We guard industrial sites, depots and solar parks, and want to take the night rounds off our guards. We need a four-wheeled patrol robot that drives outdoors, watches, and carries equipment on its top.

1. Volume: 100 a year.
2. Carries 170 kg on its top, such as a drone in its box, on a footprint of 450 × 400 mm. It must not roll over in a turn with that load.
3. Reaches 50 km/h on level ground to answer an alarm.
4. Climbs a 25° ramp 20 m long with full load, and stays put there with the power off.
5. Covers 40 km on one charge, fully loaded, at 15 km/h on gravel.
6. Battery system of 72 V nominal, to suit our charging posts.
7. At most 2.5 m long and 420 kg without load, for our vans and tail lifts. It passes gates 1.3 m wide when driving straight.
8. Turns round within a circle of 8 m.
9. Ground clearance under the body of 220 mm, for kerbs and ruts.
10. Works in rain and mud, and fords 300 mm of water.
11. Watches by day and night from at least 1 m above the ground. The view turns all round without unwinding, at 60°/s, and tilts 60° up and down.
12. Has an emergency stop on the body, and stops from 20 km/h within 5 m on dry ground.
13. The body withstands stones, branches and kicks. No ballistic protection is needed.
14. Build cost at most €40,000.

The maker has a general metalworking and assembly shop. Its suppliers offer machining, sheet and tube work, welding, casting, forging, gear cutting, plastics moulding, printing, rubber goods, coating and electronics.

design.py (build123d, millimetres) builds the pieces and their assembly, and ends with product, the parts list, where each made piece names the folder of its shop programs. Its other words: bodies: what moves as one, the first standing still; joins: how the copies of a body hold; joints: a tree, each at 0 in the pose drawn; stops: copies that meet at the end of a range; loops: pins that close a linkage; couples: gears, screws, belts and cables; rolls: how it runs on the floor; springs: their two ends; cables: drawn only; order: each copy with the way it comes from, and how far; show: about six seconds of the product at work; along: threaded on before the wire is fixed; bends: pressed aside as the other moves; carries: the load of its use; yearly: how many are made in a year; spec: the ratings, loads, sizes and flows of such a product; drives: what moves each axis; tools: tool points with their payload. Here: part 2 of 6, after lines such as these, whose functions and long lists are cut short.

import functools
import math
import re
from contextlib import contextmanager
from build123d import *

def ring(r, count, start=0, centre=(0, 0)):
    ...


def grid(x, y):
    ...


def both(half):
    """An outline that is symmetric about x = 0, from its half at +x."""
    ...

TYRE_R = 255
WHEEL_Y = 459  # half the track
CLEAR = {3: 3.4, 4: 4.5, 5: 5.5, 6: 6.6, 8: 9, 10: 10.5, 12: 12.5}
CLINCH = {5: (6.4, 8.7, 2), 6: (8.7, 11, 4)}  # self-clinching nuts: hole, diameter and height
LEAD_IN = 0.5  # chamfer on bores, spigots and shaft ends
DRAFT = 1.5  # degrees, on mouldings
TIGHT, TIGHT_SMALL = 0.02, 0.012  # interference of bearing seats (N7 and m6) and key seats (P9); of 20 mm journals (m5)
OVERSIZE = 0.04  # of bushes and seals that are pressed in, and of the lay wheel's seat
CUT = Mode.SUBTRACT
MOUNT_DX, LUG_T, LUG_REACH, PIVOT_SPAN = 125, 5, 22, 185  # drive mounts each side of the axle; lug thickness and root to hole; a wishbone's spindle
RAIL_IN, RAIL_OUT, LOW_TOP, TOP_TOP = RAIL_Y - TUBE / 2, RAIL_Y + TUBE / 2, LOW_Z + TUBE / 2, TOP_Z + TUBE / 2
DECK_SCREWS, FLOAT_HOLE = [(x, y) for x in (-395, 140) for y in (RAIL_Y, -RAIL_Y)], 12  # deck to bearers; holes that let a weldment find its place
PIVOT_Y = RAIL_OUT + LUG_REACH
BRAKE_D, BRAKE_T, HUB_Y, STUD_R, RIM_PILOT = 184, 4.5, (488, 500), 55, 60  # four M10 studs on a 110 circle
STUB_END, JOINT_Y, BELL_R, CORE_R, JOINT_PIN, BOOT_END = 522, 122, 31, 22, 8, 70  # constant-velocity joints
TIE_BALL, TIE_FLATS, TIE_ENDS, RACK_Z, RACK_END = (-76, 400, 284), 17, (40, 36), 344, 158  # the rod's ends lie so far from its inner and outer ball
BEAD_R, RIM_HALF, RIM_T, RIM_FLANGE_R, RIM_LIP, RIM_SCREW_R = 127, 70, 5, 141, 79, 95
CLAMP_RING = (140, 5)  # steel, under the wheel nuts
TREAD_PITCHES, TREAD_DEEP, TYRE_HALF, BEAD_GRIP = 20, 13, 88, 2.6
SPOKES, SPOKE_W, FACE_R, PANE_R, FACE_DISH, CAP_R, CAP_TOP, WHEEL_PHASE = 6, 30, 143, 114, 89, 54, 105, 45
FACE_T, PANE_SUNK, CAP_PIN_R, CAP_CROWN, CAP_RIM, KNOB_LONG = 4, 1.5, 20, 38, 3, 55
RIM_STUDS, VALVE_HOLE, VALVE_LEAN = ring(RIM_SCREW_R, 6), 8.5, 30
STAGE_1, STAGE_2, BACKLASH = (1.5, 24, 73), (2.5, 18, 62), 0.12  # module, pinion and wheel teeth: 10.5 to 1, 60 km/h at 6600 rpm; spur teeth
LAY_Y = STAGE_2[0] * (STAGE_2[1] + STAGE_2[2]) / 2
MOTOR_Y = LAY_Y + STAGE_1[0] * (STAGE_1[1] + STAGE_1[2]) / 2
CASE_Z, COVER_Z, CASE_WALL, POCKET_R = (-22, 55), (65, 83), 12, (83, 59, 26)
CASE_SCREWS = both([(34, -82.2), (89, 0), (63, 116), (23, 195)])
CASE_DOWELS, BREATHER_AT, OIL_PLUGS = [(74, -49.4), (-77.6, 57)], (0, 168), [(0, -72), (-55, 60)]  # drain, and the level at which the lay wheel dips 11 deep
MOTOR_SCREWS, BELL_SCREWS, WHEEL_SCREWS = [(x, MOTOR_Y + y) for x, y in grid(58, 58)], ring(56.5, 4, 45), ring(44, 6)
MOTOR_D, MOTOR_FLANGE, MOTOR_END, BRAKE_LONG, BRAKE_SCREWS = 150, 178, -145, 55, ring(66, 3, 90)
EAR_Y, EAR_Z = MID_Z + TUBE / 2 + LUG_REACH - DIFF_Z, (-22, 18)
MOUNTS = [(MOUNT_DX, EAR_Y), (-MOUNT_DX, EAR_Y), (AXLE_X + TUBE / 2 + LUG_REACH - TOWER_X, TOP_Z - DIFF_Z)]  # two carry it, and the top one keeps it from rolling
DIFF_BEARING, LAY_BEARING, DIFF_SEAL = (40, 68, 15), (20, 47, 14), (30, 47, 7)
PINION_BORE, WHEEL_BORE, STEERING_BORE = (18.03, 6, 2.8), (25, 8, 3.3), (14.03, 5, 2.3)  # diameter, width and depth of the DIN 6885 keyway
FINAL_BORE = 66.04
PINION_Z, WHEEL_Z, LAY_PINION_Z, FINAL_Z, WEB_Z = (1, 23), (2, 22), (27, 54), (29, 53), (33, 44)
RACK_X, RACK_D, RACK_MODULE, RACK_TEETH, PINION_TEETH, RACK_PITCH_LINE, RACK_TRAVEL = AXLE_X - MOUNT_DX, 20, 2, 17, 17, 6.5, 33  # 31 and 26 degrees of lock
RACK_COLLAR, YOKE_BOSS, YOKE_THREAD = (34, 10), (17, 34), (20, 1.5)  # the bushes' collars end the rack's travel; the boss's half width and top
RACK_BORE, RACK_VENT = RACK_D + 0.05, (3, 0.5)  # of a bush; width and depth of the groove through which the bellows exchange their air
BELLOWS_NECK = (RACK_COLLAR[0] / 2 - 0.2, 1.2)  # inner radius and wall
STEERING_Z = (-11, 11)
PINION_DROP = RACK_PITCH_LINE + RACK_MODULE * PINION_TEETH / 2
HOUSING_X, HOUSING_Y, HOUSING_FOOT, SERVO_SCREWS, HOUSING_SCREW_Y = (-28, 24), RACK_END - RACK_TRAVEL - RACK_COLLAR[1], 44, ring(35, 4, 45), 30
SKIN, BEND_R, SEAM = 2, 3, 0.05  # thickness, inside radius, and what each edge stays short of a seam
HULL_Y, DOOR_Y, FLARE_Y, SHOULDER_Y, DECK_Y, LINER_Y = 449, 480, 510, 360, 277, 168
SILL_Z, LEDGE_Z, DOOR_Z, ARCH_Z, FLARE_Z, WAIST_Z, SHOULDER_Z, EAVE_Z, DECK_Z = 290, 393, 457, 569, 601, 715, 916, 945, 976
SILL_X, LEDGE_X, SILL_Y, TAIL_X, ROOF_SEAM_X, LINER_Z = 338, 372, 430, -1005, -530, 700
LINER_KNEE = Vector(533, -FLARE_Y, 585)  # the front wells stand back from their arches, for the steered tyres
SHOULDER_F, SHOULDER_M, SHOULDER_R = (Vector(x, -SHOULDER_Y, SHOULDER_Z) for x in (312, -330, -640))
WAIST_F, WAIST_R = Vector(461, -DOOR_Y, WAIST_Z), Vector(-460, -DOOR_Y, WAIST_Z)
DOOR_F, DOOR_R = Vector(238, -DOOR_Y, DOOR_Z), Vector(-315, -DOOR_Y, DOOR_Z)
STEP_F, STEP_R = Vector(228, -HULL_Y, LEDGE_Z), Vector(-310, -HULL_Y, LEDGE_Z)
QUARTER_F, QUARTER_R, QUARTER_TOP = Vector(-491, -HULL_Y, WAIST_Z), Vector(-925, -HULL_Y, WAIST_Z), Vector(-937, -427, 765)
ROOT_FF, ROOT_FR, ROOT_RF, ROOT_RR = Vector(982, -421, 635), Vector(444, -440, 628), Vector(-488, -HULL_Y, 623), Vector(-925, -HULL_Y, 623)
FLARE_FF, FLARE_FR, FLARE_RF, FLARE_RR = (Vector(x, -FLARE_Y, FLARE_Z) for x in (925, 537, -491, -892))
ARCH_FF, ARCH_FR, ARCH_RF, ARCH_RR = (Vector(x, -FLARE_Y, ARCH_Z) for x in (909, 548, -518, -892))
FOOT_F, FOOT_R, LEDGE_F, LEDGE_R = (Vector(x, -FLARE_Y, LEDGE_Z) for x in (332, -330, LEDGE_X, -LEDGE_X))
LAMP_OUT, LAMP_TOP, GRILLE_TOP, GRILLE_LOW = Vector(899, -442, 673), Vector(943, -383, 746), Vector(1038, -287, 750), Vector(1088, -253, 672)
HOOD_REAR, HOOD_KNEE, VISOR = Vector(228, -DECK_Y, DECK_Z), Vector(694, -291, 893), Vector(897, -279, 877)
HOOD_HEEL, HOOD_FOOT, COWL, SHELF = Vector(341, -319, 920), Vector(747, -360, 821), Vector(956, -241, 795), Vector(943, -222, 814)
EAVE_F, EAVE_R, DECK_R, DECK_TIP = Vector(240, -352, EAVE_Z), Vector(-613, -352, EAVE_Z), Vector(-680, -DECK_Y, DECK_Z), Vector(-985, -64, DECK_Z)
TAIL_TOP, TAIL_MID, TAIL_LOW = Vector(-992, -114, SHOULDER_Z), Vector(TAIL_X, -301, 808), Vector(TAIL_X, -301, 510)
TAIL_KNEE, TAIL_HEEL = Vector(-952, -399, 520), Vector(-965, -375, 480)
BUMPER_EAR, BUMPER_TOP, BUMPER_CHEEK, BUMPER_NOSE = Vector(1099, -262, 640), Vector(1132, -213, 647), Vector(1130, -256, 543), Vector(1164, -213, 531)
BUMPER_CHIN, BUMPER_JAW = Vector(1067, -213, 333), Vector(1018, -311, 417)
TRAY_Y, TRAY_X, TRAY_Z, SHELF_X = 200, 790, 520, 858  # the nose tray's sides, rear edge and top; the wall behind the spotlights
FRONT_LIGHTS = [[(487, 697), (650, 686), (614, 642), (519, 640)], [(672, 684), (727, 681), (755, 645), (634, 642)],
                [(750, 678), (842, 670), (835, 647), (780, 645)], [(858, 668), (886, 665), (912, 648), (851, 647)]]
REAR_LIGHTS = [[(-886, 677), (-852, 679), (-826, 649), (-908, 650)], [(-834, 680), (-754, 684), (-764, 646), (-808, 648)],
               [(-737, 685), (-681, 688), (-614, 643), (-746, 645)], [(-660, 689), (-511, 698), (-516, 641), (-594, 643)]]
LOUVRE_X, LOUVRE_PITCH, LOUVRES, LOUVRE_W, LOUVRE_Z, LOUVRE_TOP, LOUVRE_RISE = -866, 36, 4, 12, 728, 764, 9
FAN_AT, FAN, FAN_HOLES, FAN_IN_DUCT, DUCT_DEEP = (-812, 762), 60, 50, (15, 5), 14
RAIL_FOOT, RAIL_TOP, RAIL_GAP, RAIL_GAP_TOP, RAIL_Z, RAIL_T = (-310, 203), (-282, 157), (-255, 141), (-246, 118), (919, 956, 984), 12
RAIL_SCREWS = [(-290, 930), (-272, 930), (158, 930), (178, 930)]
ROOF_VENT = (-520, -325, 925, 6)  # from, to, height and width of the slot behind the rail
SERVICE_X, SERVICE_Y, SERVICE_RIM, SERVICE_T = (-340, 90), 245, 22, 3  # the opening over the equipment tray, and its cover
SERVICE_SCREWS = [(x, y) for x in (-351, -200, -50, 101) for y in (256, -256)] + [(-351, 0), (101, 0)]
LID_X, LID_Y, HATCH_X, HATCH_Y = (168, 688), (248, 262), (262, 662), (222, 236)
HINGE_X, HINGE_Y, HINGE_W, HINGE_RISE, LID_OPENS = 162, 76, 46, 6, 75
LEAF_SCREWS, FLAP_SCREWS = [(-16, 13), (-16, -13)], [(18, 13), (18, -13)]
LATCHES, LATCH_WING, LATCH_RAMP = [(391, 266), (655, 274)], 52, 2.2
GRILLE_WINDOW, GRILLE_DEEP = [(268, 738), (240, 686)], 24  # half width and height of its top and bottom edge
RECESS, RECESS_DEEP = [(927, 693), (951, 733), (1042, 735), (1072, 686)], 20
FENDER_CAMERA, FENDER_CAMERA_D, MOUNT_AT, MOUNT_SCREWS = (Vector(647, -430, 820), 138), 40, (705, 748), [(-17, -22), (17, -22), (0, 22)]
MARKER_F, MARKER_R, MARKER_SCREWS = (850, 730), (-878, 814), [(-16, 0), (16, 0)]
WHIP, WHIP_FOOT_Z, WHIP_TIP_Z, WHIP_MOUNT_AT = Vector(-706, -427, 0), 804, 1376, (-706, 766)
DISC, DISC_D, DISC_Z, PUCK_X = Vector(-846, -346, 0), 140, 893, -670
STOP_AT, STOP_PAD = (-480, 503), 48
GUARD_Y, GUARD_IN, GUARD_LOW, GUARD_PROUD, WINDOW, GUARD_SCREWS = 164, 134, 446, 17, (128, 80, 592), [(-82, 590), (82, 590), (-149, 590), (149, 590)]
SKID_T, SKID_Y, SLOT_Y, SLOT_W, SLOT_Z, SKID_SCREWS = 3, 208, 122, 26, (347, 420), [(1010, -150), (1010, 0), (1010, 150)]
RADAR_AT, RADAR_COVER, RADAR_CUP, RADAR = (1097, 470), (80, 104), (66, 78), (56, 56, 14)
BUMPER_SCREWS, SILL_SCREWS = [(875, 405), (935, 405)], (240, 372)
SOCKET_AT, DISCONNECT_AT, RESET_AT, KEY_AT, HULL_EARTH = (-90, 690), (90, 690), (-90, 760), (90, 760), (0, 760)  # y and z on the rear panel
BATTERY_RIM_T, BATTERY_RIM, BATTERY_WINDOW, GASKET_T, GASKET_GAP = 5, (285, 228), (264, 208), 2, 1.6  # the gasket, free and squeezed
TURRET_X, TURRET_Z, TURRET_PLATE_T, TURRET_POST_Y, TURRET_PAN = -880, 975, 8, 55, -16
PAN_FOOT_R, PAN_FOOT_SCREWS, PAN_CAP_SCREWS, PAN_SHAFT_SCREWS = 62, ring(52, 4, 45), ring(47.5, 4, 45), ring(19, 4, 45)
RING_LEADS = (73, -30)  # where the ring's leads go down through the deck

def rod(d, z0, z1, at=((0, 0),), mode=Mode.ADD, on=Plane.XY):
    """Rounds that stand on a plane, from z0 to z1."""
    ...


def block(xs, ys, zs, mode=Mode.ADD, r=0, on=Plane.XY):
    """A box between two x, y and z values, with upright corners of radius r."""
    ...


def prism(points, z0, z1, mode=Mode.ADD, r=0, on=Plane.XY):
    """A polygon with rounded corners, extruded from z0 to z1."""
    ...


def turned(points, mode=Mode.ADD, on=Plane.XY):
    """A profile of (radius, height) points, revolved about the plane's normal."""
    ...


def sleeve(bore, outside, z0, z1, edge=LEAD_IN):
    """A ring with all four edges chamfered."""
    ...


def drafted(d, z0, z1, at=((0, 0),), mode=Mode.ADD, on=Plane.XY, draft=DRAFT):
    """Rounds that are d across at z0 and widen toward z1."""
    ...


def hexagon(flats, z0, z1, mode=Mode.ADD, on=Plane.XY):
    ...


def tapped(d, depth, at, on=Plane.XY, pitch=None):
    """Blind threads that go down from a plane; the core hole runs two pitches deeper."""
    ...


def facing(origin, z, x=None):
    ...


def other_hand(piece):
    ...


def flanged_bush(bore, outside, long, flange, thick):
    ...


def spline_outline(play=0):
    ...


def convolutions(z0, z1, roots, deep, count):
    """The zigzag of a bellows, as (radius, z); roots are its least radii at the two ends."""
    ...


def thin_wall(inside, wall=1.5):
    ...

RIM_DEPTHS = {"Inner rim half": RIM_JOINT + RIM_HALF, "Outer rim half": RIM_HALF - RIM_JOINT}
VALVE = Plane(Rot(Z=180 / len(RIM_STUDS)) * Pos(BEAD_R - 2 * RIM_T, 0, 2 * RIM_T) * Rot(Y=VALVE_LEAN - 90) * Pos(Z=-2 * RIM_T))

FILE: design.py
def rim_half(name, screw_hole):
    depth = RIM_DEPTHS[name]
    with BuildPart() as half:
        with BuildSketch(Plane.XZ) as section:
            Polygon((RIM_PILOT / 2 + 0.15, 0), (BEAD_R, 0), (BEAD_R, depth), (RIM_FLANGE_R, depth), (RIM_FLANGE_R, depth + RIM_T), (BEAD_R - RIM_T, depth + RIM_T), (BEAD_R - RIM_T, RIM_T), (RIM_PILOT / 2 + 0.15, RIM_T), align=None)
            for corners, r in ((((BEAD_R, 0), (BEAD_R - RIM_T, depth + RIM_T)), 2 * RIM_T), (((BEAD_R - RIM_T, RIM_T), (BEAD_R, depth)), RIM_T)):
                fillet([v for v in section.vertices() if any(math.dist((v.X, v.Y), c) < 0.1 for c in corners)], r)
        revolve(axis=Axis.Z)
        rod(CLEAR[10], 0, RIM_T, ring(STUD_R, 4), CUT)
        rod(screw_hole, 0, RIM_T, RIM_STUDS, CUT)
    return half.part


def make_inner_rim_half():
    return rim_half("Inner rim half", 6)


def make_outer_rim_half():
    with BuildPart() as half:
        add(rim_half("Outer rim half", CLEAR[6]))
        rod(VALVE_HOLE, -1, 12, mode=CUT, on=VALVE)
    return half.part


def make_clamp_ring():
    with BuildPart() as part:
        rod(CLAMP_RING[0], 0, CLAMP_RING[1])
        rod(RIM_PILOT + 1, 0, CLAMP_RING[1], mode=CUT)
        rod(CLEAR[10], 0, CLAMP_RING[1], ring(STUD_R, 4), CUT)
    return part.part


def make_tyre_valve():
    """Of the inner tube only its valve is drawn."""
    r = VALVE_HOLE / 2 + 0.1
    with BuildPart() as valve:
        turned([(0, -1.2), (5, -1.2), (5, -0.1), (r, -0.1), (r, 12), (3.8, 16), (3.8, 35), (0, 35)])
    return valve.part


def make_tyre():
    floor = TYRE_R - TREAD_DEEP
    with BuildPart() as tyre:
        with BuildSketch(Plane.XZ):
            with BuildLine():
                for s in (1, -1):
                    Polyline((BEAD_R + 14, s * (RIM_HALF - 9)), (BEAD_R - BEAD_GRIP, s * (RIM_HALF - 12)), (BEAD_R - BEAD_GRIP, s * (RIM_HALF - 4)), (BEAD_R + 4, s * RIM_HALF), (RIM_FLANGE_R + 3, s * RIM_HALF))
                    ThreePointArc((RIM_FLANGE_R + 3, s * RIM_HALF), (188, s * TYRE_HALF), (206, s * 85))
                    Line((206, s * 85), (floor - 2, s * 67))
                    ThreePointArc((BEAD_R + 14, s * (RIM_HALF - 9)), (188, s * (TYRE_HALF - 6)), (floor - 10, s * 61))
                Line((floor - 2, 67), (floor - 2, -67))
                Line((floor - 10, 61), (floor - 10, -61))
            make_face()
        revolve(axis=Axis.Z)
        plans = [([(-22, 22), (-2, 24), (12, 44), (16, 88), (-16, 88), (-18, 48), (-28, 32)], 0, 0), ([(-20, 23), (-2, 25), (9, 44), (10, 73), (-12, 73), (-14, 48), (-24, 33)], 0.5, 3),
                 *[([(-16, 6), (-10, 2), (12, 2), (17, 7), (14, 18), (-10, 19)], k, 0) for k in (0.2, 0.7)]]
        lugs = []
        for plan, phase, lower in plans:
            with BuildPart(mode=Mode.PRIVATE) as knob:
                prism(plan, floor - 22, TYRE_R + 1, on=Plane.YZ)
                turned([(floor - 5, 0), (TYRE_R - lower, 0), (TYRE_R - lower, 62), (TYRE_R - 2 - lower, 80), (floor - 10, 84), (floor - 15, 71), (floor - 5, 62)], Mode.INTERSECT)
            lugs += [knob.part.transformed((0, 0, 360 * (k + phase) / TREAD_PITCHES)) for k in range(TREAD_PITCHES)]
        for wide, phase in ((15, 0), (7, 0.5)):  # blocks on the sidewall
            with BuildPart(mode=Mode.PRIVATE) as knob:
                prism([(209, 80), (221, 74.5), (224, 84), (211, 88)], -wide, wide, on=Plane.XZ)
            lugs += [knob.part.transformed((0, 0, 360 * (k + phase) / TREAD_PITCHES)) for k in range(TREAD_PITCHES)]
        add(lugs + [knob.transformed((180, 0, 90 / TREAD_PITCHES)) for knob in lugs])
    return tyre.part


def face_section(sunk, thick):
    """The dished disc of the wheel face, from its axis to its ring."""
    top = [(0, FACE_DISH), (CAP_R - 6, FACE_DISH), (FACE_R - 7, RIM_LIP + 1), (FACE_R - 2, RIM_LIP + 1)]
    return [(r, z - sunk) for r, z in top] + [(r, z - sunk - thick) for r, z in reversed(top)]


def make_wheel_face():
    """Six spokes and six sunk panes inside a bright ring."""
    rim, stub, under = RIM_HALF + RIM_T, STUB_END - WHEEL_Y, FACE_DISH - FACE_T
    apex = SPOKE_W / 2 / math.sin(math.pi / SPOKES)
    with BuildPart() as face:
        turned(face_section(0, FACE_T))
        turned([(FACE_R - 4, RIM_LIP - 2), (FACE_R - 3.8, rim), (FACE_R - 0.2, rim), (FACE_R, rim + 2), (FACE_R - 0.1, RIM_LIP), (FACE_R - 2, RIM_LIP + 1)])
        for c, s in ring(1, SPOKES, 180 / SPOKES):
            sector = facing((0, 0, rim), (0, 0, 1), (c, s, 0))
            with BuildSketch(sector) as pane:
                Polygon((apex, 0), *[(FACE_R, k * (FACE_R - apex) * math.tan(math.pi / SPOKES)) for k in (-1, 1)], align=None)
                Circle(FACE_R - 7.2, mode=Mode.INTERSECT)
            with BuildPart(mode=CUT):
                extrude(pane.sketch, amount=20, dir=(0, 0, 1), taper=-2 * DRAFT)
                with BuildPart(mode=CUT):
                    turned(face_section(PANE_SUNK, 10))
                    prism([(0, 0), (PANE_R, 0), (PANE_R - 1, 20), (0, 20)], -FACE_R, FACE_R, Mode.INTERSECT, on=facing(sector.origin, -sector.y_dir, sector.x_dir))
        drafted(13.5, stub, under)
        drafted(CLEAR[6], FACE_DISH, stub, mode=CUT, draft=0.6)
        drafted(4.5, under, FACE_DISH, [(CAP_PIN_R, 0)], CUT)
    return face.part


def cap_shell(wall, mode=Mode.ADD):
    with BuildSketch(Plane.XY.offset(FACE_DISH)) as foot:
        RegularPolygon(CAP_R - 1.3 * wall, 8)
    with BuildSketch(Plane.XY.offset(CAP_TOP - wall)) as crown:
        RegularPolygon(CAP_CROWN - 0.55 * wall, 8)
    loft([foot.sketch, crown.sketch], mode=mode)


def make_wheel_cap():
    with BuildPart() as cap_:
        cap_shell(0)
        cap_shell(3, CUT)
        for r, taper, mode in ((CAP_CROWN, 30, Mode.ADD), (CAP_CROWN - 5, -10, CUT)):  # the rim round the knob
            with BuildSketch(Plane.XY.offset(CAP_TOP)) as rim:
                RegularPolygon(r, 8)
            extrude(rim.sketch, amount=CAP_RIM, taper=taper, mode=mode)
        drafted(12, FACE_DISH, CAP_TOP - 3)
        drafted(3.4, FACE_DISH - 3, CAP_TOP - 3, [(CAP_PIN_R, 0)], draft=1)
        drafted(CLEAR[6], CAP_TOP, FACE_DISH, mode=CUT, draft=0.6)
    return cap_.part


def make_cap_knob():
    with BuildPart() as knob:
        rod(30, 0, 3)
        rod(14, 0, 4, ring(15, 6))
        rod(6, -KNOB_LONG, 0)
    return knob.part


# ---- Drive unit


def gear(module, teeth, z0, z1):
    """Involute teeth, one of them on +x."""
    pitch_r, angle = module * teeth / 2, math.radians(20)
    base, tip, root = pitch_r * math.cos(angle), pitch_r + module, pitch_r - 1.25 * module
    involute = lambda r: math.tan(math.acos(min(base / r, 1))) - math.acos(min(base / r, 1))
    half = lambda r: (math.pi * module / 2 - BACKLASH) / (2 * pitch_r) + involute(pitch_r) - involute(r)
    polar = lambda r, a: (r * math.cos(a), r * math.sin(a))
    start, pitch_angle = max(base, root), 2 * math.pi / teeth
    radii = [start + (tip - start) * f for f in (0, 0.12, 0.35, 0.65, 1)]
    with BuildSketch(Plane.XY.offset(z0)) as outline:
        with BuildLine():
            for a in (k * pitch_angle for k in range(teeth)):
                for s in (1, -1):
                    Spline(*[polar(r, a + s * half(r)) for r in radii])
                    if root < start:
                        Line(polar(root, a + s * half(start)), polar(start, a + s * half(start)))
                ThreePointArc(polar(tip, a - half(tip)), polar(tip, a), polar(tip, a + half(tip)))
                ThreePointArc(polar(root, a + half(start)), polar(root, a + pitch_angle / 2), polar(root, a + pitch_angle - half(start)))
        make_face()
    extrude(outline.sketch, amount=z1 - z0, dir=(0, 0, 1))


def keyed_bore(d, key, depth, z0, z1):
    turned([(0, z0), (d / 2 + LEAD_IN, z0), (d / 2, z0 + LEAD_IN), (d / 2, z1 - LEAD_IN), (d / 2 + LEAD_IN, z1), (0, z1)], CUT)
    block((0, d / 2 + depth), (-key / 2, key / 2), (z0, z1), CUT)


def key_shape(wide, long, z, x0, x1, mode=Mode.ADD):
    """A parallel key along z, or its seat, on the +x side of a shaft."""
    with BuildSketch(facing((x0, 0, z), (1, 0, 0), (0, 0, 1))) as shape:
        SlotOverall(long, wide - TIGHT * (mode == CUT))
    extrude(shape.sketch, amount=x1 - x0, mode=mode)


def parallel_key(wide, high, long):
    with BuildPart() as key:
        key_shape(wide, long, 0, 0, high)
    return key.part


def make_motor_key():
    return parallel_key(6, 6, 18)


def make_layshaft_key():
    return parallel_key(8, 7, 18)


def make_servo_key():
    return parallel_key(5, 5, 18)


def make_motor_pinion():
    with BuildPart() as pinion:
        gear(*STAGE_1[:2], *PINION_Z)
        keyed_bore(*PINION_BORE, *PINION_Z)
    return pinion.part


def make_lay_wheel():
    with BuildPart() as wheel:
        gear(STAGE_1[0], STAGE_1[2], *WHEEL_Z)
        keyed_bore(*WHEEL_BORE, *WHEEL_Z)
    return wheel.part


LAY_SEATS = (WHEEL_Z[0] - 3 - LAY_BEARING[2], CASE_Z[1] + 3)


def make_layshaft():
    a, b = LAY_SEATS
    r, wide, wheel = (LAY_BEARING[0] + TIGHT_SMALL) / 2, LAY_BEARING[2], (WHEEL_BORE[0] + OVERSIZE) / 2
    with BuildPart() as shaft:
        turned([(0, a), (9.5, a), (r, a + 0.5), (r, a + wide), (12, a + wide), (wheel, a + wide + 1), (wheel, WHEEL_Z[1]), (16, WHEEL_Z[1]), (16, LAY_PINION_Z[1]), (13, LAY_PINION_Z[1]), (13, b), (r, b),
                (r, b + wide - 0.5), (9.5, b + wide), (0, b + wide)])
        gear(*STAGE_2[:2], *LAY_PINION_Z)
        key_shape(8, 18, sum(WHEEL_Z) / 2 - 0.5, 8.5, 14, CUT)
    return shaft.part


def make_final_wheel():
    with BuildPart() as wheel:
        gear(STAGE_2[0], STAGE_2[2], *FINAL_Z)
        turned([(0, FINAL_Z[0]), (56, FINAL_Z[0]), (56, WEB_Z[0]), (33.5, WEB_Z[0]), (FINAL_BORE / 2, WEB_Z[0] + 0.5), (FINAL_BORE / 2, WEB_Z[1]), (56, WEB_Z[1]), (56, FINAL_Z[1]), (0, FINAL_Z[1])], CUT)
        rod(CLEAR[8], *WEB_Z, WHEEL_SCREWS, CUT)
    return wheel.part


DIFF_SEATS, DIFF_PIN = (-66, 56), 16


def make_differential_carrier():
    (a, b), wide = DIFF_SEATS, DIFF_BEARING[2]
    with BuildPart() as carrier:
        turned([(15.05, a), (20, a), (20, a + wide), (24, a + wide), (24, -48), (36, -48), (42, -40), (42, 23), (54, 23), (54, WEB_Z[0]), (33, WEB_Z[0]), (33, 50), (24, 50), (24, b), (20, b), (20, b + wide), (15.05, b + wide),
                (15.05, 30.1), (28, 30.1), (28, -30.1), (15.05, -30.1)])
        rod(DIFF_PIN, -30, 30, on=Plane.YZ)  # the planets' pin, on which the outputs bear
        rod(8, 23, WEB_Z[0], WHEEL_SCREWS, CUT)
        rod(6.5, 18, 23, WHEEL_SCREWS, CUT)
    return carrier.part


def make_differential_output():
    with BuildPart() as output:
        turned([(0, DIFF_PIN / 2 + 0.05), (8, DIFF_PIN / 2 + 0.05), (8, 14), (18, 14), (27, 24), (27, 30), (15, 30), (15, COVER_Z[1]), (0, COVER_Z[1])])
        prism(spline_outline(), COVER_Z[1] - 46, COVER_Z[1], CUT)
    return output.part


def case_outline(grow, z0, z1, mode=Mode.ADD):
    """The three gear chambers, joined by their tangents."""
    circles = [(y, r + grow) for y, r in zip((0, LAY_Y, MOTOR_Y), POCKET_R)]
    with BuildSketch(Plane.XY.offset(z0)) as outline:
        for y, r in circles:
            with Locations((0, y)):
                Circle(r)
        for (y0, r0), (y1, r1) in zip(circles, circles[1:]):
            s = (r0 - r1) / (y1 - y0)
            Polygon(*both([(r * math.sqrt(1 - s * s), y + r * s) for y, r in ((y0, r0), (y1, r1))]), align=None)
    extrude(outline.sketch, amount=z1 - z0, dir=(0, 0, 1), mode=mode)


def bore(d, depth, at=(0, 0), on=Plane.XY):
    """A seat that goes down from a plane, with a lead-in."""
    turned([(0, 0), (d / 2 + LEAD_IN, 0), (d / 2, -LEAD_IN), (d / 2, -depth), (0, -depth)], CUT, Plane(on.location * Pos(*at)))


def make_gear_case():
    back, split = CASE_Z
    under = facing((0, 0, back), (0, 0, -1), (-1, 0, 0))
    with BuildPart() as case:
        case_outline(CASE_WALL, back, split)
        rod(MOTOR_FLANGE + 4, back, 0, [(0, MOTOR_Y)])
        prism(both([(60, EAR_Y - 45), (MOUNT_DX - 22, EAR_Y - 17), (MOUNT_DX, EAR_Y - 17), (MOUNT_DX, EAR_Y + 17), (50, EAR_Y + 17)]), *EAR_Z)
        stay = facing((*MOUNTS[2], 0), (0, 0, 1), (-MOUNTS[2][0], MOTOR_Y - MOUNTS[2][1], 0))
        block((0, math.dist(MOUNTS[2], (0, MOTOR_Y))), (-17, 17), EAR_Z, on=stay)
        rod(34, *EAR_Z, MOUNTS)
        for z0, z1 in ((0, EAR_Z[1]), (back, 0)):  # room for the cutter in the inside corners
            outline = section(case.part, Plane.XY.offset(z0 + 1), mode=Mode.PRIVATE).moved(Pos(Z=-z0 - 1))
            with BuildSketch(Plane.XY.offset(z0)) as web:
                add(outline)
                offset(amount=12)
                offset(amount=-12)
            extrude(web.sketch, amount=z1 - z0, dir=(0, 0, 1))
        case_outline(0, 0, split, CUT)
        bore(100, -back, on=under)
        bore(STAGE_1[0] * (STAGE_1[1] + 2) + 0.6, -back, (0, MOTOR_Y), under)
        bore(60, 5, (0, MOTOR_Y), under)
        bore(LAY_BEARING[1] - TIGHT, -LAY_SEATS[0], (0, LAY_Y))
        rod(38, LAY_SEATS[0] - 2, 0, [(0, LAY_Y)], CUT)
        for at in MOUNTS:
            bore(24, EAR_Z[1] - back, at, Plane.XY.offset(EAR_Z[1]))
        tapped(6, 14, CASE_SCREWS, Plane.XY.offset(split))
        rod(6, split - 12, split, CASE_DOWELS, CUT)
        tapped(8, 14, MOTOR_SCREWS, under)
        tapped(6, 13, BELL_SCREWS, under)
    return case.part


def make_gear_cover():
    split, (plate, top) = CASE_Z[1], COVER_Z
    under = facing((0, 0, split), (0, 0, -1), (-1, 0, 0))
    with BuildPart() as cover:
        case_outline(CASE_WALL, split, plate)
        rod(84, plate, top)
        rod(62, plate, top - 4, [(0, LAY_Y)])
        bore(DIFF_BEARING[1] - TIGHT, DIFF_SEATS[1] + DIFF_BEARING[2] - split, on=under)
        rod(56, split, top - 10, mode=CUT)
        rod(40, split, top, mode=CUT)
        bore(DIFF_SEAL[1], DIFF_SEAL[2], on=Plane.XY.offset(top))
        bore(LAY_BEARING[1] - TIGHT, LAY_SEATS[1] + LAY_BEARING[2] - split, (0, LAY_Y), under)
        rod(38, split, LAY_SEATS[1] + LAY_BEARING[2] + 2, [(0, LAY_Y)], CUT)
        rod(CLEAR[6], split, plate, CASE_SCREWS, CUT)
        rod(6.03, split, plate, CASE_DOWELS, CUT)
        rod(10, split, plate, [BREATHER_AT, *OIL_PLUGS], CUT)
    return cover.part


def make_differential_bell():
    face, end, seat_z, r = CASE_Z[0], -COVER_Z[1], DIFF_SEATS[0], (DIFF_BEARING[1] - TIGHT) / 2
    with BuildPart() as bell:
        turned([(45, face + 5), (49.5, face + 5), (49.98, face + 4.5), (49.98, face), (62, face), (62, face - 10), (50.5, face - 10), (50.5, -54), (41, -62), (41, end + 1), (40, end), (24, end), (23.5, end + 0.5),
                (23.5, end + 7), (20, end + 7), (20, seat_z - 2), (28, seat_z - 2), (28, seat_z), (r, seat_z), (r, -50.5), (34.5, -50), (45, -50)])
        rod(CLEAR[6], face - 10, face, BELL_SCREWS, CUT)
    return bell.part


def shaft_seal(shaft_d, outside, wide):
    lip, rim = shaft_d / 2, (outside + OVERSIZE) / 2
    with BuildPart() as seal:
        turned([(rim, 0), (rim, wide), (lip + 1, wide), (lip - 0.05, wide / 2), (lip + 1.5, 1), (lip + 2.5, wide - 2), (rim - 1.5, wide - 2), (rim - 1.5, 0)])
    return seal.part


def make_output_seal():
    return shaft_seal(*DIFF_SEAL)


def make_breather():
    with BuildPart() as plug:
        rod(10, -9, 0)
        hexagon(14, 0, 6)
        rod(16, 6, 16)
    return plug.part


def make_oil_plug():
    with BuildPart() as plug:
        rod(10, -9, 0)
        rod(15, 0, 2)
        hexagon(13, 2, 7)
    return plug.part


def make_mount_bush():
    with BuildPart() as bush:
        sleeve(10.2, 24 + OVERSIZE, *EAR_Z)
        sleeve(10.2, 16, EAR_Z[0] - 2, EAR_Z[1] + 2, 0.3)
    return bush.part


def make_traction_motor():
    face = CASE_Z[0]
    with BuildPart() as motor:
        turned([(12.55, face + 4), (29.98, face + 4), (29.98, face), (MOTOR_FLANGE / 2, face), (MOTOR_FLANGE / 2, face - 10), (MOTOR_D / 2 - 5, face - 10), (MOTOR_D / 2 - 5, MOTOR_END + 16), (MOTOR_D / 2, MOTOR_END + 14), (MOTOR_D / 2, MOTOR_END),
                (12.55, MOTOR_END), (12.55, MOTOR_END + 20), (40.5, MOTOR_END + 20), (40.5, face - 20), (12.55, face - 20)])
        with Locations((0, 0, (face + MOTOR_END) / 2)):
            with PolarLocations(MOTOR_D / 2 - 3.5, 20, 9):
                Box(7, 4, face - MOTOR_END - 20)  # cooling ribs
        block((-20, 20), (MOTOR_D / 2 - 8, MOTOR_D / 2 + 13), (face - 90, face - 30), r=3)  # terminal box
        rod(CLEAR[8], face - 10, face, [(x, y - MOTOR_Y) for x, y in MOTOR_SCREWS], CUT)
        tapped(6, 12, BRAKE_SCREWS, facing((0, 0, MOTOR_END), (0, 0, -1), (-1, 0, 0)))
    return motor.part


MOTOR_TIP, SERVO_TIP = PINION_Z[1] - 0.5, HOUSING_X[0] + STEERING_Z[0] + 0.5  # both shafts end short of their pinions, which an end screw clamps


def make_traction_rotor():
    with BuildPart() as rotor:
        turned([(0, MOTOR_TIP), (8.5, MOTOR_TIP), (9, MOTOR_TIP - 0.5), (9, PINION_Z[0]), (12.5, PINION_Z[0]), (12.5, CASE_Z[0] - 20.1), (40, CASE_Z[0] - 20.1), (40, MOTOR_END + 20.1), (12.5, MOTOR_END + 20.1),
                (12.5, MOTOR_END), (0, MOTOR_END)])
        hexagon(18, MOTOR_END - 30, MOTOR_END)
        key_shape(6, 18, sum(PINION_Z) / 2, 5.5, 10, CUT)
        tapped(6, 16, [(0, 0)], Plane.XY.offset(MOTOR_TIP))
    return rotor.part


def make_parking_brake():
    with BuildPart() as brake:
        turned([(21.5, 0), (74, 0), (74, BRAKE_LONG - 2), (72, BRAKE_LONG), (0, BRAKE_LONG), (0, 34), (21.5, 34), (21.5, 19.3), (60, 19.3), (60, 8.7), (21.5, 8.7)])
        rod(CLEAR[6], 0, BRAKE_LONG, BRAKE_SCREWS, CUT)
        hexagon(13, BRAKE_LONG, BRAKE_LONG + 6)  # turned in, it holds the brake open for towing
    return brake.part


def make_parking_brake_disc():
    with BuildPart() as disc:
        rod(42, 0, 28)
        rod(118, 9, 19)
        hexagon(18, 0, 28, CUT)
    return disc.part


# ---- Steering; the housing's origin is on the rack's axis


def make_steering_rack():
    """Along z, with its teeth toward +x."""
    pitch, slope = math.pi * RACK_MODULE, math.tan(math.radians(20))
    tip, root = RACK_PITCH_LINE + RACK_MODULE, RACK_PITCH_LINE - 1.25 * RACK_MODULE
    with BuildPart() as rack:
        rod(RACK_D - 0.04, -RACK_END, RACK_END)
        chamfer(rack.edges().filter_by(GeomType.CIRCLE), LEAD_IN)
        block((tip, RACK_D), (-RACK_D, RACK_D), (-RACK_TEETH * pitch / 2, RACK_TEETH * pitch / 2), CUT)
        for z in ((k - RACK_TEETH // 2) * pitch for k in range(RACK_TEETH)):
            half = lambda x: (pitch / 2 + BACKLASH) / 2 + (x - RACK_PITCH_LINE) * slope
            prism([(root, z - half(root)), (tip, z - half(tip)), (tip, z + half(tip)), (root, z + half(root))], -RACK_D, RACK_D, CUT, on=Plane.XZ)
        for way in (1, -1):
            tapped(12, 21, [(0, 0)], facing((0, 0, way * RACK_END), (0, 0, way)))
    return rack.part


def make_steering_pinion():
    with BuildPart() as pinion:
        gear(RACK_MODULE, PINION_TEETH, *STEERING_Z)
        keyed_bore(*STEERING_BORE, *STEERING_Z)
    return pinion.part


def make_steering_housing():
    back, front = HOUSING_X
    floor, rear = LOW_TOP - RACK_Z, facing((back, 0, -PINION_DROP), (-1, 0, 0), (0, -1, 0))
    with BuildPart() as housing:
        with BuildSketch(Plane.YZ.offset(back)) as outline:
            Polygon(*both([YOKE_BOSS, (YOKE_BOSS[0], 18), (HOUSING_Y, 18), (HOUSING_Y, -18), (HOUSING_FOOT, -18), (HOUSING_FOOT, floor)]), align=None)
            fillet(outline.vertices().filter_by(lambda v: abs(v.X) < HOUSING_Y and abs(v.Y) == 18), 12)
        extrude(amount=front - back)
        rod(21, -HOUSING_Y, HOUSING_Y, mode=CUT, on=Plane.XZ)
        for way in (1, -1):
            turned([(0, 0), (12, 0), (11.5, -LEAD_IN), (11.5, -17), (10.5, -17.6), (0, -17.6)], CUT, facing((0, way * HOUSING_Y, 0), (0, way, 0)))  # seat of a rack bush
        rod(42, back - 19, 0, mode=CUT, on=rear)
        bore(50, 4, on=rear)
        rod(YOKE_THREAD[0], YOKE_BOSS[1] - 16, YOKE_BOSS[1], mode=CUT)
        rod(YOKE_THREAD[0] - YOKE_THREAD[1], 0, YOKE_BOSS[1], mode=CUT)
        tapped(5, 11, SERVO_SCREWS, rear)
        tapped(8, 15, [(0, y) for y in (HOUSING_SCREW_Y, -HOUSING_SCREW_Y)], facing((0, 0, floor), (0, 0, -1), (1, 0, 0)))
    return housing.part


def make_rack_bush():
    (wide, deep), long = RACK_VENT, 15 + RACK_COLLAR[1]
    with BuildPart() as bush:
        add(flanged_bush(RACK_BORE, 23 + OVERSIZE, long, *RACK_COLLAR))
        block((0, RACK_BORE / 2 + deep), (-wide / 2, wide / 2), (-long, long), CUT)
    return bush.part


def make_rack_bellows():
    """Its neck is stretched over a bush's collar, its small end over the axial joint; z runs outward from the collar's face."""
    r, end = BELLOWS_NECK[0], PIVOT_Y - 1 - RACK_END + RACK_TRAVEL
    with BuildPart() as bellows:
        thin_wall([(r, 1 - RACK_COLLAR[1]), *convolutions(0, end - 8, (r, 14), 7, 5), (14, end)], BELLOWS_NECK[1])
    return bellows.part

def make_bellows_clip():
    r = sum(BELLOWS_NECK)
    with BuildPart() as clip:
        rod(2 * r + 1.2, -8, -1)
        block((0, r + 3), (-3, 3), (-8, -1))
        rod(2 * r, -8, -1, mode=CUT)
    return clip.part


def make_yoke_plug():
    with BuildPart() as plug:
        rod(YOKE_THREAD[0], YOKE_BOSS[1] - 12, YOKE_BOSS[1])
        hexagon(10, YOKE_BOSS[1] - 6, YOKE_BOSS[1], CUT)
    return plug.part


def make_yoke_pad():
    """Presses the rack into mesh; its spring lies inside it."""
    with BuildPart() as pad:
        rod(YOKE_THREAD[0] - YOKE_THREAD[1] - 0.1, 5, YOKE_BOSS[1] - 12)
        rod(RACK_D - 0.04, -RACK_D, RACK_D, mode=CUT, on=Plane.XZ)
    return pad.part


def make_steering_servo():
    """Flange face on z = 0, shaft toward -z."""
    with BuildPart() as servo:
        prism(grid(31, 31), 0, 8, r=3)
        turned([(0, -3), (24.98, -3), (24.98, 0), (30, 0), (30, 68), (28, 70), (28, 74), (30, 76), (30, 158), (26, 160), (26, 180), (0, 180)])
        turned([(0, -3), (8.55, -3), (8.55, 10), (15.1, 10), (15.1, 20.2), (0, 20.2)], CUT)
        rod(CLEAR[5], 0, 8, SERVO_SCREWS, CUT)
    return servo.part


def make_steering_servo_shaft():
    mid = HOUSING_X[0]
    with BuildPart() as shaft:
        turned([(0, SERVO_TIP), (6.5, SERVO_TIP), (7, SERVO_TIP + 0.5), (7, mid + STEERING_Z[1]), (8.5, mid + STEERING_Z[1]), (8.5, 10.1), (15, 10.1), (15, 20.1), (0, 20.1)])
        key_shape(5, 18, mid, 4, 8, CUT)
        tapped(5, 12.5, [(0, 0)], facing((0, 0, SERVO_TIP), (0, 0, -1)))
    return shaft.part


# ---- Folded sheet: a panel is a list of flat facets; those that share an edge are joined by a bend


def left(p):
    return Vector(p.X, -p.Y, p.Z)


def across(*half):
    """A facet that spans the vehicle, from its corners on the right."""
    return [*half, *map(left, reversed(half))]


def pair(facet):
    return [facet, [left(p) for p in facet]]


def between(a, b, x):
    return a + (b - a) * ((x - a.X) / (b.X - a.X))


def sides_of(facet):
    return list(zip(facet, facet[1:] + facet[:1]))


def normal_of(facet):
    return sum((a.cross(b) for a, b in sides_of(facet)), Vector()).normalized()


def centre_of(facet):
    return sum(facet, Vector()) / len(facet)


def pierce(facet, start, way):
    n = normal_of(facet)
    return start + way * ((centre_of(facet) - start).dot(n) / way.dot(n))


def face_at(facet, x=None, z=None, y=None):
    """The plane of a facet's outside, where two of x, y and z are given; its x runs level, forward or to the left."""
    at = pierce(facet, Vector(x or 0, y or 0, z or 0), Vector(x is None, y is None, z is None))
    n = normal_of(facet)
    n *= math.copysign(1, n.dot(at - Vector(max(-600, min(600, at.X)), 0, 560)))
    level = Vector(0, 0, 1).cross(n) if abs(n.Z) < 0.999 else Vector(0, 1, 0)
    return Plane(at + n * (SKIN / 2), level.normalized(), n)


def on_face(plane, facet, side_view):
    """Points given as (x, z) on a facet, in the coordinates of a plane that lies on it."""
    return [tuple(plane.to_local_coords(pierce(facet, Vector(x, 0, z), Vector(0, 1, 0))))[:2] for x, z in side_view]


def overlap(a, b, c, d):
    """Whether the edges a b and c d run along each other."""
    u = (b - a).normalized()
    low, high = sorted(((c - a).dot(u), (d - a).dot(u)))
    short, long = sorted(((a, b), (c, d)), key=lambda e: (e[1] - e[0]).length)
    in_line = all((p - long[0]).cross((long[1] - long[0]).normalized()).length < 0.7 for p in short)
    return in_line and min(high, (b - a).length) - max(low, 0) > 5


def seam_setback(a, b, facet, t):
    """How far an edge stays short of its corner line, so that it meets the next panel with a weld gap."""
    inward, back = normal_of(facet).cross(b - a).normalized(), 0
    for other in ALL_FACETS:
        n = normal_of(other)
        if (centre_of(other) - centre_of(facet)).length < 1 or max(abs((p - other[0]).dot(n)) for p in (a, b)) > 1.5:
            continue
        shared = [(c, d) for c, d in sides_of(other) if overlap(a, b, c, d)]
        if shared:
            corner = math.radians(inward.get_angle(n.cross(shared[0][1] - shared[0][0])))
            back = max(back, t / 2 / math.tan(corner / 2) + SEAM)
        elif abs(inward.dot(n)) > 0.1:
            spokes = [p - (a + b) / 2 for p in other]
            if abs(sum(math.atan2(p.cross(q).dot(n), p.dot(q)) for p, q in sides_of(spokes))) > math.pi:  # it butts on that panel's face
                rise = abs(inward.dot(n))
                back = max(back, (t / 2 * (1 + math.sqrt(max(1 - rise ** 2, 0))) + 1.5 * SEAM) / rise)
    return back


def folds_of(facets):
    """The facets as true planes, and the folds between them. The first is the base; each later one is folded from an earlier one."""
    flats, bends = [], []
    for k, facet in enumerate(facets):
        origin, n = centre_of(facet), normal_of(facet)
        if k:
            parent, i, j = next((m, i, j) for m in range(k) for i, e in enumerate(sides_of(facets[m])) for j, f in enumerate(sides_of(facet)) if overlap(*e, *f))
            origin, end = sides_of(flats[parent])[i]
            u = (end - origin).normalized()
            n = (n - u * n.dot(u)).normalized()
        flat = [p - n * (p - origin).dot(n) for p in facet]
        if k:
            for m in (j, (j + 1) % len(flat)):
                flat[m] = origin + u * (flat[m] - origin).dot(u)
            into_parent, into_child = normal_of(flats[parent]).cross(u), n.cross(sides_of(flat)[j][1] - flat[j]).normalized()
            angle = 180 - into_parent.get_angle(into_child)
            bends.append((parent, i, k, j, angle, into_parent, into_child))
        flats.append(flat)
    return flats, bends


def folded(facets, t=SKIN, r=BEND_R, seams=True):
    """Adds a bent sheet."""
    facets = [[Vector(p) for p in facet] for facet in facets]
    flats, bends = folds_of(facets)
    backs = [[seam_setback(a, b, facet, t) if seams else 0 for a, b in sides_of(facet)] for facet in facets]
    for parent, i, child, j, angle, *_ in bends:
        backs[parent][i] = backs[child][j] = (r + t / 2) * math.tan(math.radians(angle / 2))
    solids, trimmed = [], []
    for flat, back in zip(flats, backs):
        n = normal_of(flat)
        lines = [(a + n.cross(b - a).normalized() * s, (b - a).normalized()) for (a, b), s in zip(sides_of(flat), back)]
        trimmed.append([p + u * ((q - p).cross(v).dot(n) / u.cross(v).dot(n)) for (p, u), (q, v) in zip(lines[-1:] + lines, lines)])
        solids.append(Solid.extrude(Face(Wire.make_polygon([p - n * (t / 2) for p in trimmed[-1]])), n * t))
    for parent, i, child, j, angle, into_parent, into_child in bends:
        a, b = sides_of(trimmed[parent])[i]
        u = (b - a).normalized()
        low, high = sorted((p - a).dot(u) for p in sides_of(trimmed[child])[j])
        a, b = a + u * (low if low > 1e-4 else 0), a + u * high if high < (b - a).length - 1e-4 else b
        inside = (into_child - into_parent * into_child.dot(into_parent)).normalized()
        section = Face(Wire.make_polygon([a - inside * (t / 2), b - inside * (t / 2), b + inside * (t / 2), a + inside * (t / 2)]))
        solids.append(Solid.revolve(section, angle, Axis(a + inside * (r + t / 2), inside.cross(into_parent))))
    add(solids[0].fuse(*solids[1:]).clean() if bends else solids[0])


def through(plane, d, at=((0, 0),)):
    rod(d, -SKIN - 1, 1, at, CUT, plane)


def window(plane, points, r=2):
    prism(points, -SKIN - 1, 1, CUT, r, plane)


def shrunk(points, by):
    """A convex outline with every side moved inward."""
    flat = [Vector(*p) for p in points]
    n = normal_of(flat)
    lines = [(a + n.cross(b - a).normalized() * by, b - a) for a, b in sides_of(flat)]
    return [tuple(p + u * ((q - p).cross(v).Z / u.cross(v).Z))[:2] for (p, u), (q, v) in zip(lines[-1:] + lines, lines)]


# ---- Hull


def liner(ledge, knee, tip_x, tip_y):
    """Top, slope and kick plate of a wheel well.."""
    way = math.copysign(1, ledge.X)
    heel, sill = Vector(way * (SILL_X + 8), -LINER_Y, LEDGE_Z), Vector(way * SILL_X, -SILL_Y, SILL_Z)
    crown = heel + (knee - ledge) * ((LINER_Z - LEDGE_Z) / (knee.Z - LEDGE_Z))
    top = [knee, Vector(tip_x, -FLARE_Y, knee.Z), Vector(tip_y, -LINER_Y, LINER_Z), crown]
    toe = pierce([ledge, heel, sill], Vector(0, -LINER_Y, SILL_Z + 50), Vector(1, 0, 0))
    return [[ledge, knee, crown, heel], top, [ledge, heel, toe, pierce([ledge, heel, sill], Vector(0, -SILL_Y + 30, SILL_Z + 50), Vector(1, 0, 0)), sill]]


def at_y(p, y):
    return Vector(p.X, -y, p.Z)


FENDER = [SHOULDER_F, WAIST_F, LAMP_OUT, LAMP_TOP, HOOD_FOOT]
FRONT_BAND = [WAIST_F, ROOT_FR, ROOT_FF, LAMP_OUT]
LAMP_FACE = [LAMP_OUT, GRILLE_LOW, GRILLE_TOP, LAMP_TOP]
QUARTER = [SHOULDER_M, QUARTER_F, QUARTER_R, QUARTER_TOP, SHOULDER_R]
REAR_BAND = [QUARTER_F, QUARTER_R, ROOT_RR, ROOT_RF, STEP_R]
REAR_LEG = [ROOT_RF, FLARE_RF, FOOT_R, STEP_R]
TAIL_SIDE = [SHOULDER_R, TAIL_TOP, TAIL_MID, QUARTER_TOP]
BACK_WALL = across(TAIL_MID, TAIL_LOW)
SEAM_DECK, SEAM_EAVE, SEAM_SHOULDER = (Vector(ROOF_SEAM_X, p.Y, p.Z) for p in (HOOD_REAR, EAVE_F, SHOULDER_F))
EAVE = [EAVE_F, SHOULDER_F, SEAM_SHOULDER, SEAM_EAVE]
HOOD_TOP, GRILLE_FACE = across(HOOD_REAR, HOOD_KNEE), across(GRILLE_TOP, GRILLE_LOW)
HOOD_CHEEK, BROW = [HOOD_KNEE, HOOD_FOOT, COWL, SHELF], [HOOD_KNEE, SHELF, VISOR]
SHELF_BACK = pierce(HOOD_CHEEK, Vector(SHELF_X, 0, SHELF.Z), Vector(0, 1, 0))
BUMPER_FACE, BUMPER_SLOPE = across(BUMPER_TOP, BUMPER_NOSE), across(BUMPER_NOSE, BUMPER_CHIN)
BUMPER_JOWL = [BUMPER_NOSE, BUMPER_CHEEK, FLARE_FF, ARCH_FF, BUMPER_JAW, BUMPER_CHIN]
TRAY_FRONT, TRAY_REAR = at_y(BUMPER_CHIN, TRAY_Y), Vector(TRAY_X, -TRAY_Y, BUMPER_CHIN.Z)
SILL_LOW = [Vector(x, -SILL_Y, SILL_Z) for x in (SILL_X, -SILL_X)]

HANDED = {  # a left and a right piece
    "Side panel": [[WAIST_F, DOOR_F, DOOR_R, WAIST_R], [SHOULDER_F, WAIST_F, WAIST_R, SHOULDER_M], [DOOR_F, STEP_F, STEP_R, DOOR_R]],
    "Side closer": [[WAIST_R, DOOR_R, STEP_R, QUARTER_F], [SHOULDER_M, WAIST_R, QUARTER_F]],
    "Fender": [FENDER, FRONT_BAND, [HOOD_FOOT, LAMP_TOP, GRILLE_TOP, COWL]],
    "Lamp panel": [LAMP_FACE, [LAMP_OUT, ROOT_FF, GRILLE_LOW]],
    "Quarter": [QUARTER, REAR_BAND],
    "Front flare": [[ROOT_FR, FLARE_FR, FLARE_FF, ROOT_FF], [FLARE_FR, FOOT_F, STEP_F, ROOT_FR]],
    "Rear flare": [[ROOT_RR, FLARE_RR, FLARE_RF, ROOT_RF], REAR_LEG],
    "Front liner": liner(LEDGE_F, LINER_KNEE, ARCH_FF.X, ARCH_FF.X + 60),
    "Rear liner": liner(LEDGE_R, ARCH_RF, ARCH_RR.X + 6, ARCH_RR.X - 70),
    "Hood side": [[HOOD_REAR, HOOD_HEEL, HOOD_FOOT, HOOD_KNEE], HOOD_CHEEK],
    "Hood fillet": [[HOOD_REAR, HOOD_HEEL, SHOULDER_F, EAVE_F], [SHOULDER_F, HOOD_HEEL, HOOD_FOOT]],
    "Tail side": [TAIL_SIDE],
    "Bumper cheek": [[ROOT_FF, BUMPER_EAR, BUMPER_CHEEK, FLARE_FF], [GRILLE_LOW, ROOT_FF, BUMPER_EAR, BUMPER_TOP], BUMPER_JOWL],
}
TWINS = {  # one piece serves both sides
    "Sill": [[LEDGE_F, LEDGE_R, SILL_LOW[1], SILL_LOW[0]], [LEDGE_F, *[Vector(x, 15 - SILL_Y, LEDGE_Z) for x in (LEDGE_X - 7.2, 7.2 - LEDGE_X)], LEDGE_R],
             [*SILL_LOW, *[at_y(p, SILL_SCREWS[1] - 25) for p in reversed(SILL_LOW)]]],
    "Side undercut": [[WAIST_F, DOOR_F, STEP_F, ROOT_FR]],
    "Front arch": [[FLARE_FR, FLARE_FF, ARCH_FF, ARCH_FR, LEDGE_F, FOOT_F]],
    "Rear arch": [[FLARE_RF, FLARE_RR, ARCH_RR, ARCH_RF, LEDGE_R, FOOT_R]],
    "Brow": [BROW],
    "Bumper corner": [[BUMPER_EAR, BUMPER_TOP, BUMPER_NOSE, BUMPER_CHEEK]],
}
CENTRAL = {
    "Roof deck": [across(HOOD_REAR, SEAM_DECK), *pair([HOOD_REAR, EAVE_F, SEAM_EAVE, SEAM_DECK]), *pair(EAVE)],
    "Turret deck": [across(SEAM_DECK, DECK_R, DECK_TIP), *pair([SEAM_DECK, SEAM_EAVE, EAVE_R, DECK_R]), *pair([SEAM_EAVE, SEAM_SHOULDER, SHOULDER_R, EAVE_R])],
    "Tail cap": [across(DECK_TIP, TAIL_TOP), *pair([DECK_R, DECK_TIP, TAIL_TOP, SHOULDER_R, EAVE_R])],
    "Tail slope": [across(TAIL_TOP, TAIL_MID)],
    "Rear panel": [BACK_WALL, *pair([TAIL_MID, QUARTER_TOP, QUARTER_R, ROOT_RR, FLARE_RR, ARCH_RR, TAIL_KNEE, TAIL_HEEL, TAIL_LOW])],
    "Hood": [HOOD_TOP, across(HOOD_KNEE, VISOR)],
    "Nose panel": [across(COWL, GRILLE_TOP), GRILLE_FACE],
    "Lamp shelf": [across(SHELF, SHELF_BACK), across(COWL, SHELF), across(SHELF_BACK, between(HOOD_KNEE, SHELF, SHELF_X), between(HOOD_KNEE, VISOR, SHELF_X))],
    "Bumper": [BUMPER_FACE, across(GRILLE_LOW, BUMPER_TOP), BUMPER_SLOPE],
    "Nose tray": [across(TRAY_FRONT, TRAY_REAR), *pair([TRAY_FRONT, TRAY_REAR, TRAY_REAR + (12, 0, 40), Vector(TRAY_X + 12, -TRAY_Y, TRAY_Z), pierce(BUMPER_SLOPE, Vector(0, -TRAY_Y, TRAY_Z), Vector(1, 0, 0))])],
}
PANELS = {**HANDED, **TWINS, **CENTRAL}
ALL_FACETS = [f for panel in {**HANDED, **TWINS}.values() for facet in panel for f in pair(facet)] + [facet for panel in CENTRAL.values() for facet in panel]

FRONT_BAND, REAR_BAND, REAR_LEG, BUMPER_JOWL, EAVE = (folds_of(PANELS[name])[0][k] for name, k in (("Fender", 1), ("Quarter", 1), ("Rear flare", 1), ("Bumper cheek", 2), ("Roof deck", 3)))
FRONT_LIGHT, REAR_LIGHT = face_at(FRONT_BAND, 690, 662), face_at(REAR_BAND, -700, 664)
LOUVRE_FACE, LAMP_PLANE, GRILLE_PLANE = face_at(QUARTER, *FAN_AT), face_at(LAMP_FACE, 1000, 712), face_at(GRILLE_FACE, y=0, z=712)
MOUNT_FACE, WHIP_FACE, STOP_FACE = face_at(FENDER, *MOUNT_AT), face_at(QUARTER, *WHIP_MOUNT_AT), face_at(REAR_LEG, y=STOP_AT[0], z=STOP_AT[1])
MARKER_FACES = [face_at(FENDER, *MARKER_F), face_at(TAIL_SIDE, *MARKER_R)]
DISC_FACE, RAIL_FACE, RADAR_FACE = face_at(TAIL_SIDE, x=DISC.X, y=DISC.Y), face_at(EAVE, 0, RAIL_Z[0]), face_at(BUMPER_JOWL, *RADAR_AT)
GUARD_FACE, SKID_FACE = face_at(BUMPER_FACE, y=0, z=WINDOW[2]), face_at(BUMPER_SLOPE, y=0, z=SLOT_Z[0])
DECK_FACE = Plane.XY.offset(DECK_Z + SKIN / 2)
SHELF_WALL, BACK_FACE = facing((SHELF_X + SKIN / 2, 0, 0), (1, 0, 0), (0, 1, 0)), facing((TAIL_X - SKIN / 2, 0, 0), (-1, 0, 0), (0, -1, 0))
FOOT_SCREWS, RADAR_SCREWS, BLOCK_SCREWS = [(-21, 0), (21, 0)], [(-20, 0), (20, 0)], [(-55, 835), (55, 835)]
GRILLE_OUTLINE = both([(y, (z - 712) / GRILLE_PLANE.y_dir.Z) for y, z in GRILLE_WINDOW])
GUARD_HOLES = [(y, 0) for y, z in GUARD_SCREWS]


def hood_face(x, y=0):
    return face_at(HOOD_TOP, x=x, y=y)


def hatch_outline(xs, ys):
    """A trapezoid on the hood's top, in the plane at the hood's knee."""
    plane = hood_face(HOOD_KNEE.X)
    return both([(y, plane.to_local_coords(hood_face(x).origin).Y) for x, y in zip(xs, ys)])


def slot(plane, a, b, width):
    with BuildSketch(plane.offset(1)) as shape:
        with Locations(Location(((a[0] + b[0]) / 2, (a[1] + b[1]) / 2), math.degrees(math.atan2(b[1] - a[1], b[0] - a[0])))):
            SlotOverall(math.dist(a, b), width)
    extrude(shape.sketch, amount=-SKIN - 2, mode=CUT)


def plain_panel(name, reliefs=()):
    """A relief (facet, corner, diameter) clears a corner where three seams meet; the weld fills it."""
    with BuildPart() as panel:
        folded(PANELS[name])
        for k, corner, d in reliefs:
            rod(d, -SKIN, SKIN, mode=CUT, on=facing(corner, normal_of(folds_of(PANELS[name])[0][k])))
    return panel.part


def make_side_panel_right():
    return plain_panel("Side panel")


def make_side_closer_right():
    return plain_panel("Side closer", [(0, STEP_R, 14)])


def make_fender_right():
    with BuildPart() as panel:
        folded(PANELS["Fender"])
        for pane in FRONT_LIGHTS:
            window(FRONT_LIGHT, on_face(FRONT_LIGHT, FRONT_BAND, pane))
        through(MOUNT_FACE, CLEAR[4], MOUNT_SCREWS)
        through(MOUNT_FACE, 14)  # the camera's lead slants through it
        through(MARKER_FACES[0], CLEAR[4], MARKER_SCREWS)
        through(MARKER_FACES[0], 8)
    return panel.part


def make_lamp_panel_right():
    with BuildPart() as panel:
        folded(PANELS["Lamp panel"])
        window(LAMP_PLANE, on_face(LAMP_PLANE, LAMP_FACE, RECESS), 3)
    return panel.part


def make_quarter_right():
    with BuildPart() as panel:
        folded(PANELS["Quarter"])
        for pane in REAR_LIGHTS:
            window(REAR_LIGHT, on_face(REAR_LIGHT, REAR_BAND, pane))
        for k in range(LOUVRES):
            x = LOUVRE_X + k * LOUVRE_PITCH
            slot(LOUVRE_FACE, *on_face(LOUVRE_FACE, QUARTER, [(x + 8, LOUVRE_Z), (x - 6, LOUVRE_TOP + k * LOUVRE_RISE)]), LOUVRE_W)
        through(WHIP_FACE, CLEAR[4], FOOT_SCREWS)
        through(WHIP_FACE, 16)
    return panel.part


def make_front_flare_right():
    return plain_panel("Front flare")


def make_rear_flare_right():
    with BuildPart() as panel:
        folded(PANELS["Rear flare"])
        through(STOP_FACE, 32)
    return panel.part


def make_rear_flare_left():
    return other_hand(make_rear_flare_right())


def make_front_liner_right():
    return plain_panel("Front liner", [(2, SILL_LOW[0], 8)])


def make_rear_liner_right():
    return plain_panel("Rear liner", [(2, SILL_LOW[1], 8)])


def make_hood_side_right():
    return plain_panel("Hood side")


def make_hood_fillet_right():
    return plain_panel("Hood fillet")


def make_bumper_cheek_right():
    with BuildPart() as panel:
        folded(PANELS["Bumper cheek"])
        window(RADAR_FACE, grid(RADAR_CUP[0] / 2 + 0.5, RADAR_CUP[1] / 2 + 0.5), 4)
    return panel.part


def make_sill():
    with BuildPart() as panel:
        folded(PANELS["Sill"])
        rod(CLINCH[6][0], SILL_Z - 2, SILL_Z + 2, [(x, -SILL_SCREWS[1]) for x in (SILL_SCREWS[0], 0, -SILL_SCREWS[0])], CUT)
    return panel.part


def make_side_undercut():
    return plain_panel("Side undercut")


def make_front_arch():
    return plain_panel("Front arch")


def make_rear_arch():
    return plain_panel("Rear arch")


def make_brow():
    return plain_panel("Brow")


def tail_side(aerial):
    with BuildPart() as panel:
        folded(PANELS["Tail side"])
        through(MARKER_FACES[1], CLEAR[4], MARKER_SCREWS)
        through(MARKER_FACES[1], 8)
        if aerial:
            through(DISC_FACE, CLEAR[4], FOOT_SCREWS)
            through(DISC_FACE, 12)
    return panel.part


def make_tail_side_right():
    return tail_side(True)


def make_tail_side_left():
    return other_hand(tail_side(False))


def make_bumper_corner():
    return plain_panel("Bumper corner")


def service_outline(grow):
    (back, front), side = SERVICE_X, SERVICE_Y + grow
    return [(back - grow, -side), (front + grow, -side), (front + grow, side), (back - grow, side)]


def make_service_cover():
    with BuildPart() as cover:
        prism(service_outline(SERVICE_RIM), 0, SERVICE_T, r=12)
        rod(CLEAR[5], 0, SERVICE_T, SERVICE_SCREWS, CUT)
    return cover.part


def make_service_gasket():
    with BuildPart() as gasket:
        prism(service_outline(SERVICE_RIM), 0, GASKET_T, r=12)
        prism(service_outline(0), 0, GASKET_T, CUT, 20)
        rod(CLEAR[5], 0, GASKET_T, SERVICE_SCREWS, CUT)
    return gasket.part


def make_roof_deck():
    with BuildPart() as panel:
        folded(PANELS["Roof deck"])
        x0, x1, z, wide = ROOF_VENT
        for plane in (RAIL_FACE, Plane(left(RAIL_FACE.origin), (1, 0, 0), -left(RAIL_FACE.z_dir)).offset(SKIN)):
            through(plane, CLEAR[5], on_face(RAIL_FACE, EAVE, RAIL_SCREWS))
            slot(plane, *on_face(RAIL_FACE, EAVE, [(x0, z), (x1, z)]), wide)
        through(DECK_FACE, CLEAR[4], [(HINGE_X + dx, y + dy) for y in (HINGE_Y, -HINGE_Y) for dx, dy in LEAF_SCREWS])
        window(DECK_FACE, service_outline(0), 20)
        through(DECK_FACE, CLINCH[5][0], SERVICE_SCREWS)
        through(DECK_FACE, FLOAT_HOLE, DECK_SCREWS)
    return panel.part


def make_turret_deck():
    with BuildPart() as panel:
        folded(PANELS["Turret deck"])
        through(DECK_FACE, 2 * PAN_FOOT_R + 10, [(TURRET_X, 0)])  # the ring's gasket covers the gap
        through(DECK_FACE, 12.5, [(PUCK_X, 0)])
        through(DECK_FACE, 10, [(TURRET_X + RING_LEADS[0], RING_LEADS[1])])
    return panel.part


def make_tail_cap():
    return plain_panel("Tail cap", [(1, EAVE_R, 6), (2, left(EAVE_R), 6)])


def make_tail_slope():
    return plain_panel("Tail slope")


def make_rear_panel():
    with BuildPart() as panel:
        folded(PANELS["Rear panel"])
        through(BACK_FACE, 40.5, [SOCKET_AT])
        through(BACK_FACE, 22.5, [DISCONNECT_AT, KEY_AT, RESET_AT])
        through(BACK_FACE, 6, [HULL_EARTH])
    return panel.part


def make_hood():
    with BuildPart() as panel:
        folded(PANELS["Hood"])
        window(hood_face(HOOD_KNEE.X), hatch_outline(HATCH_X, HATCH_Y), 20)
        for x, y in LATCHES:
            through(hood_face(x), CLEAR[4], [(y, 0), (-y, 0)])
    return panel.part


def make_nose_panel():
    with BuildPart() as panel:
        folded(PANELS["Nose panel"])
        window(GRILLE_PLANE, GRILLE_OUTLINE, 4)
    return panel.part
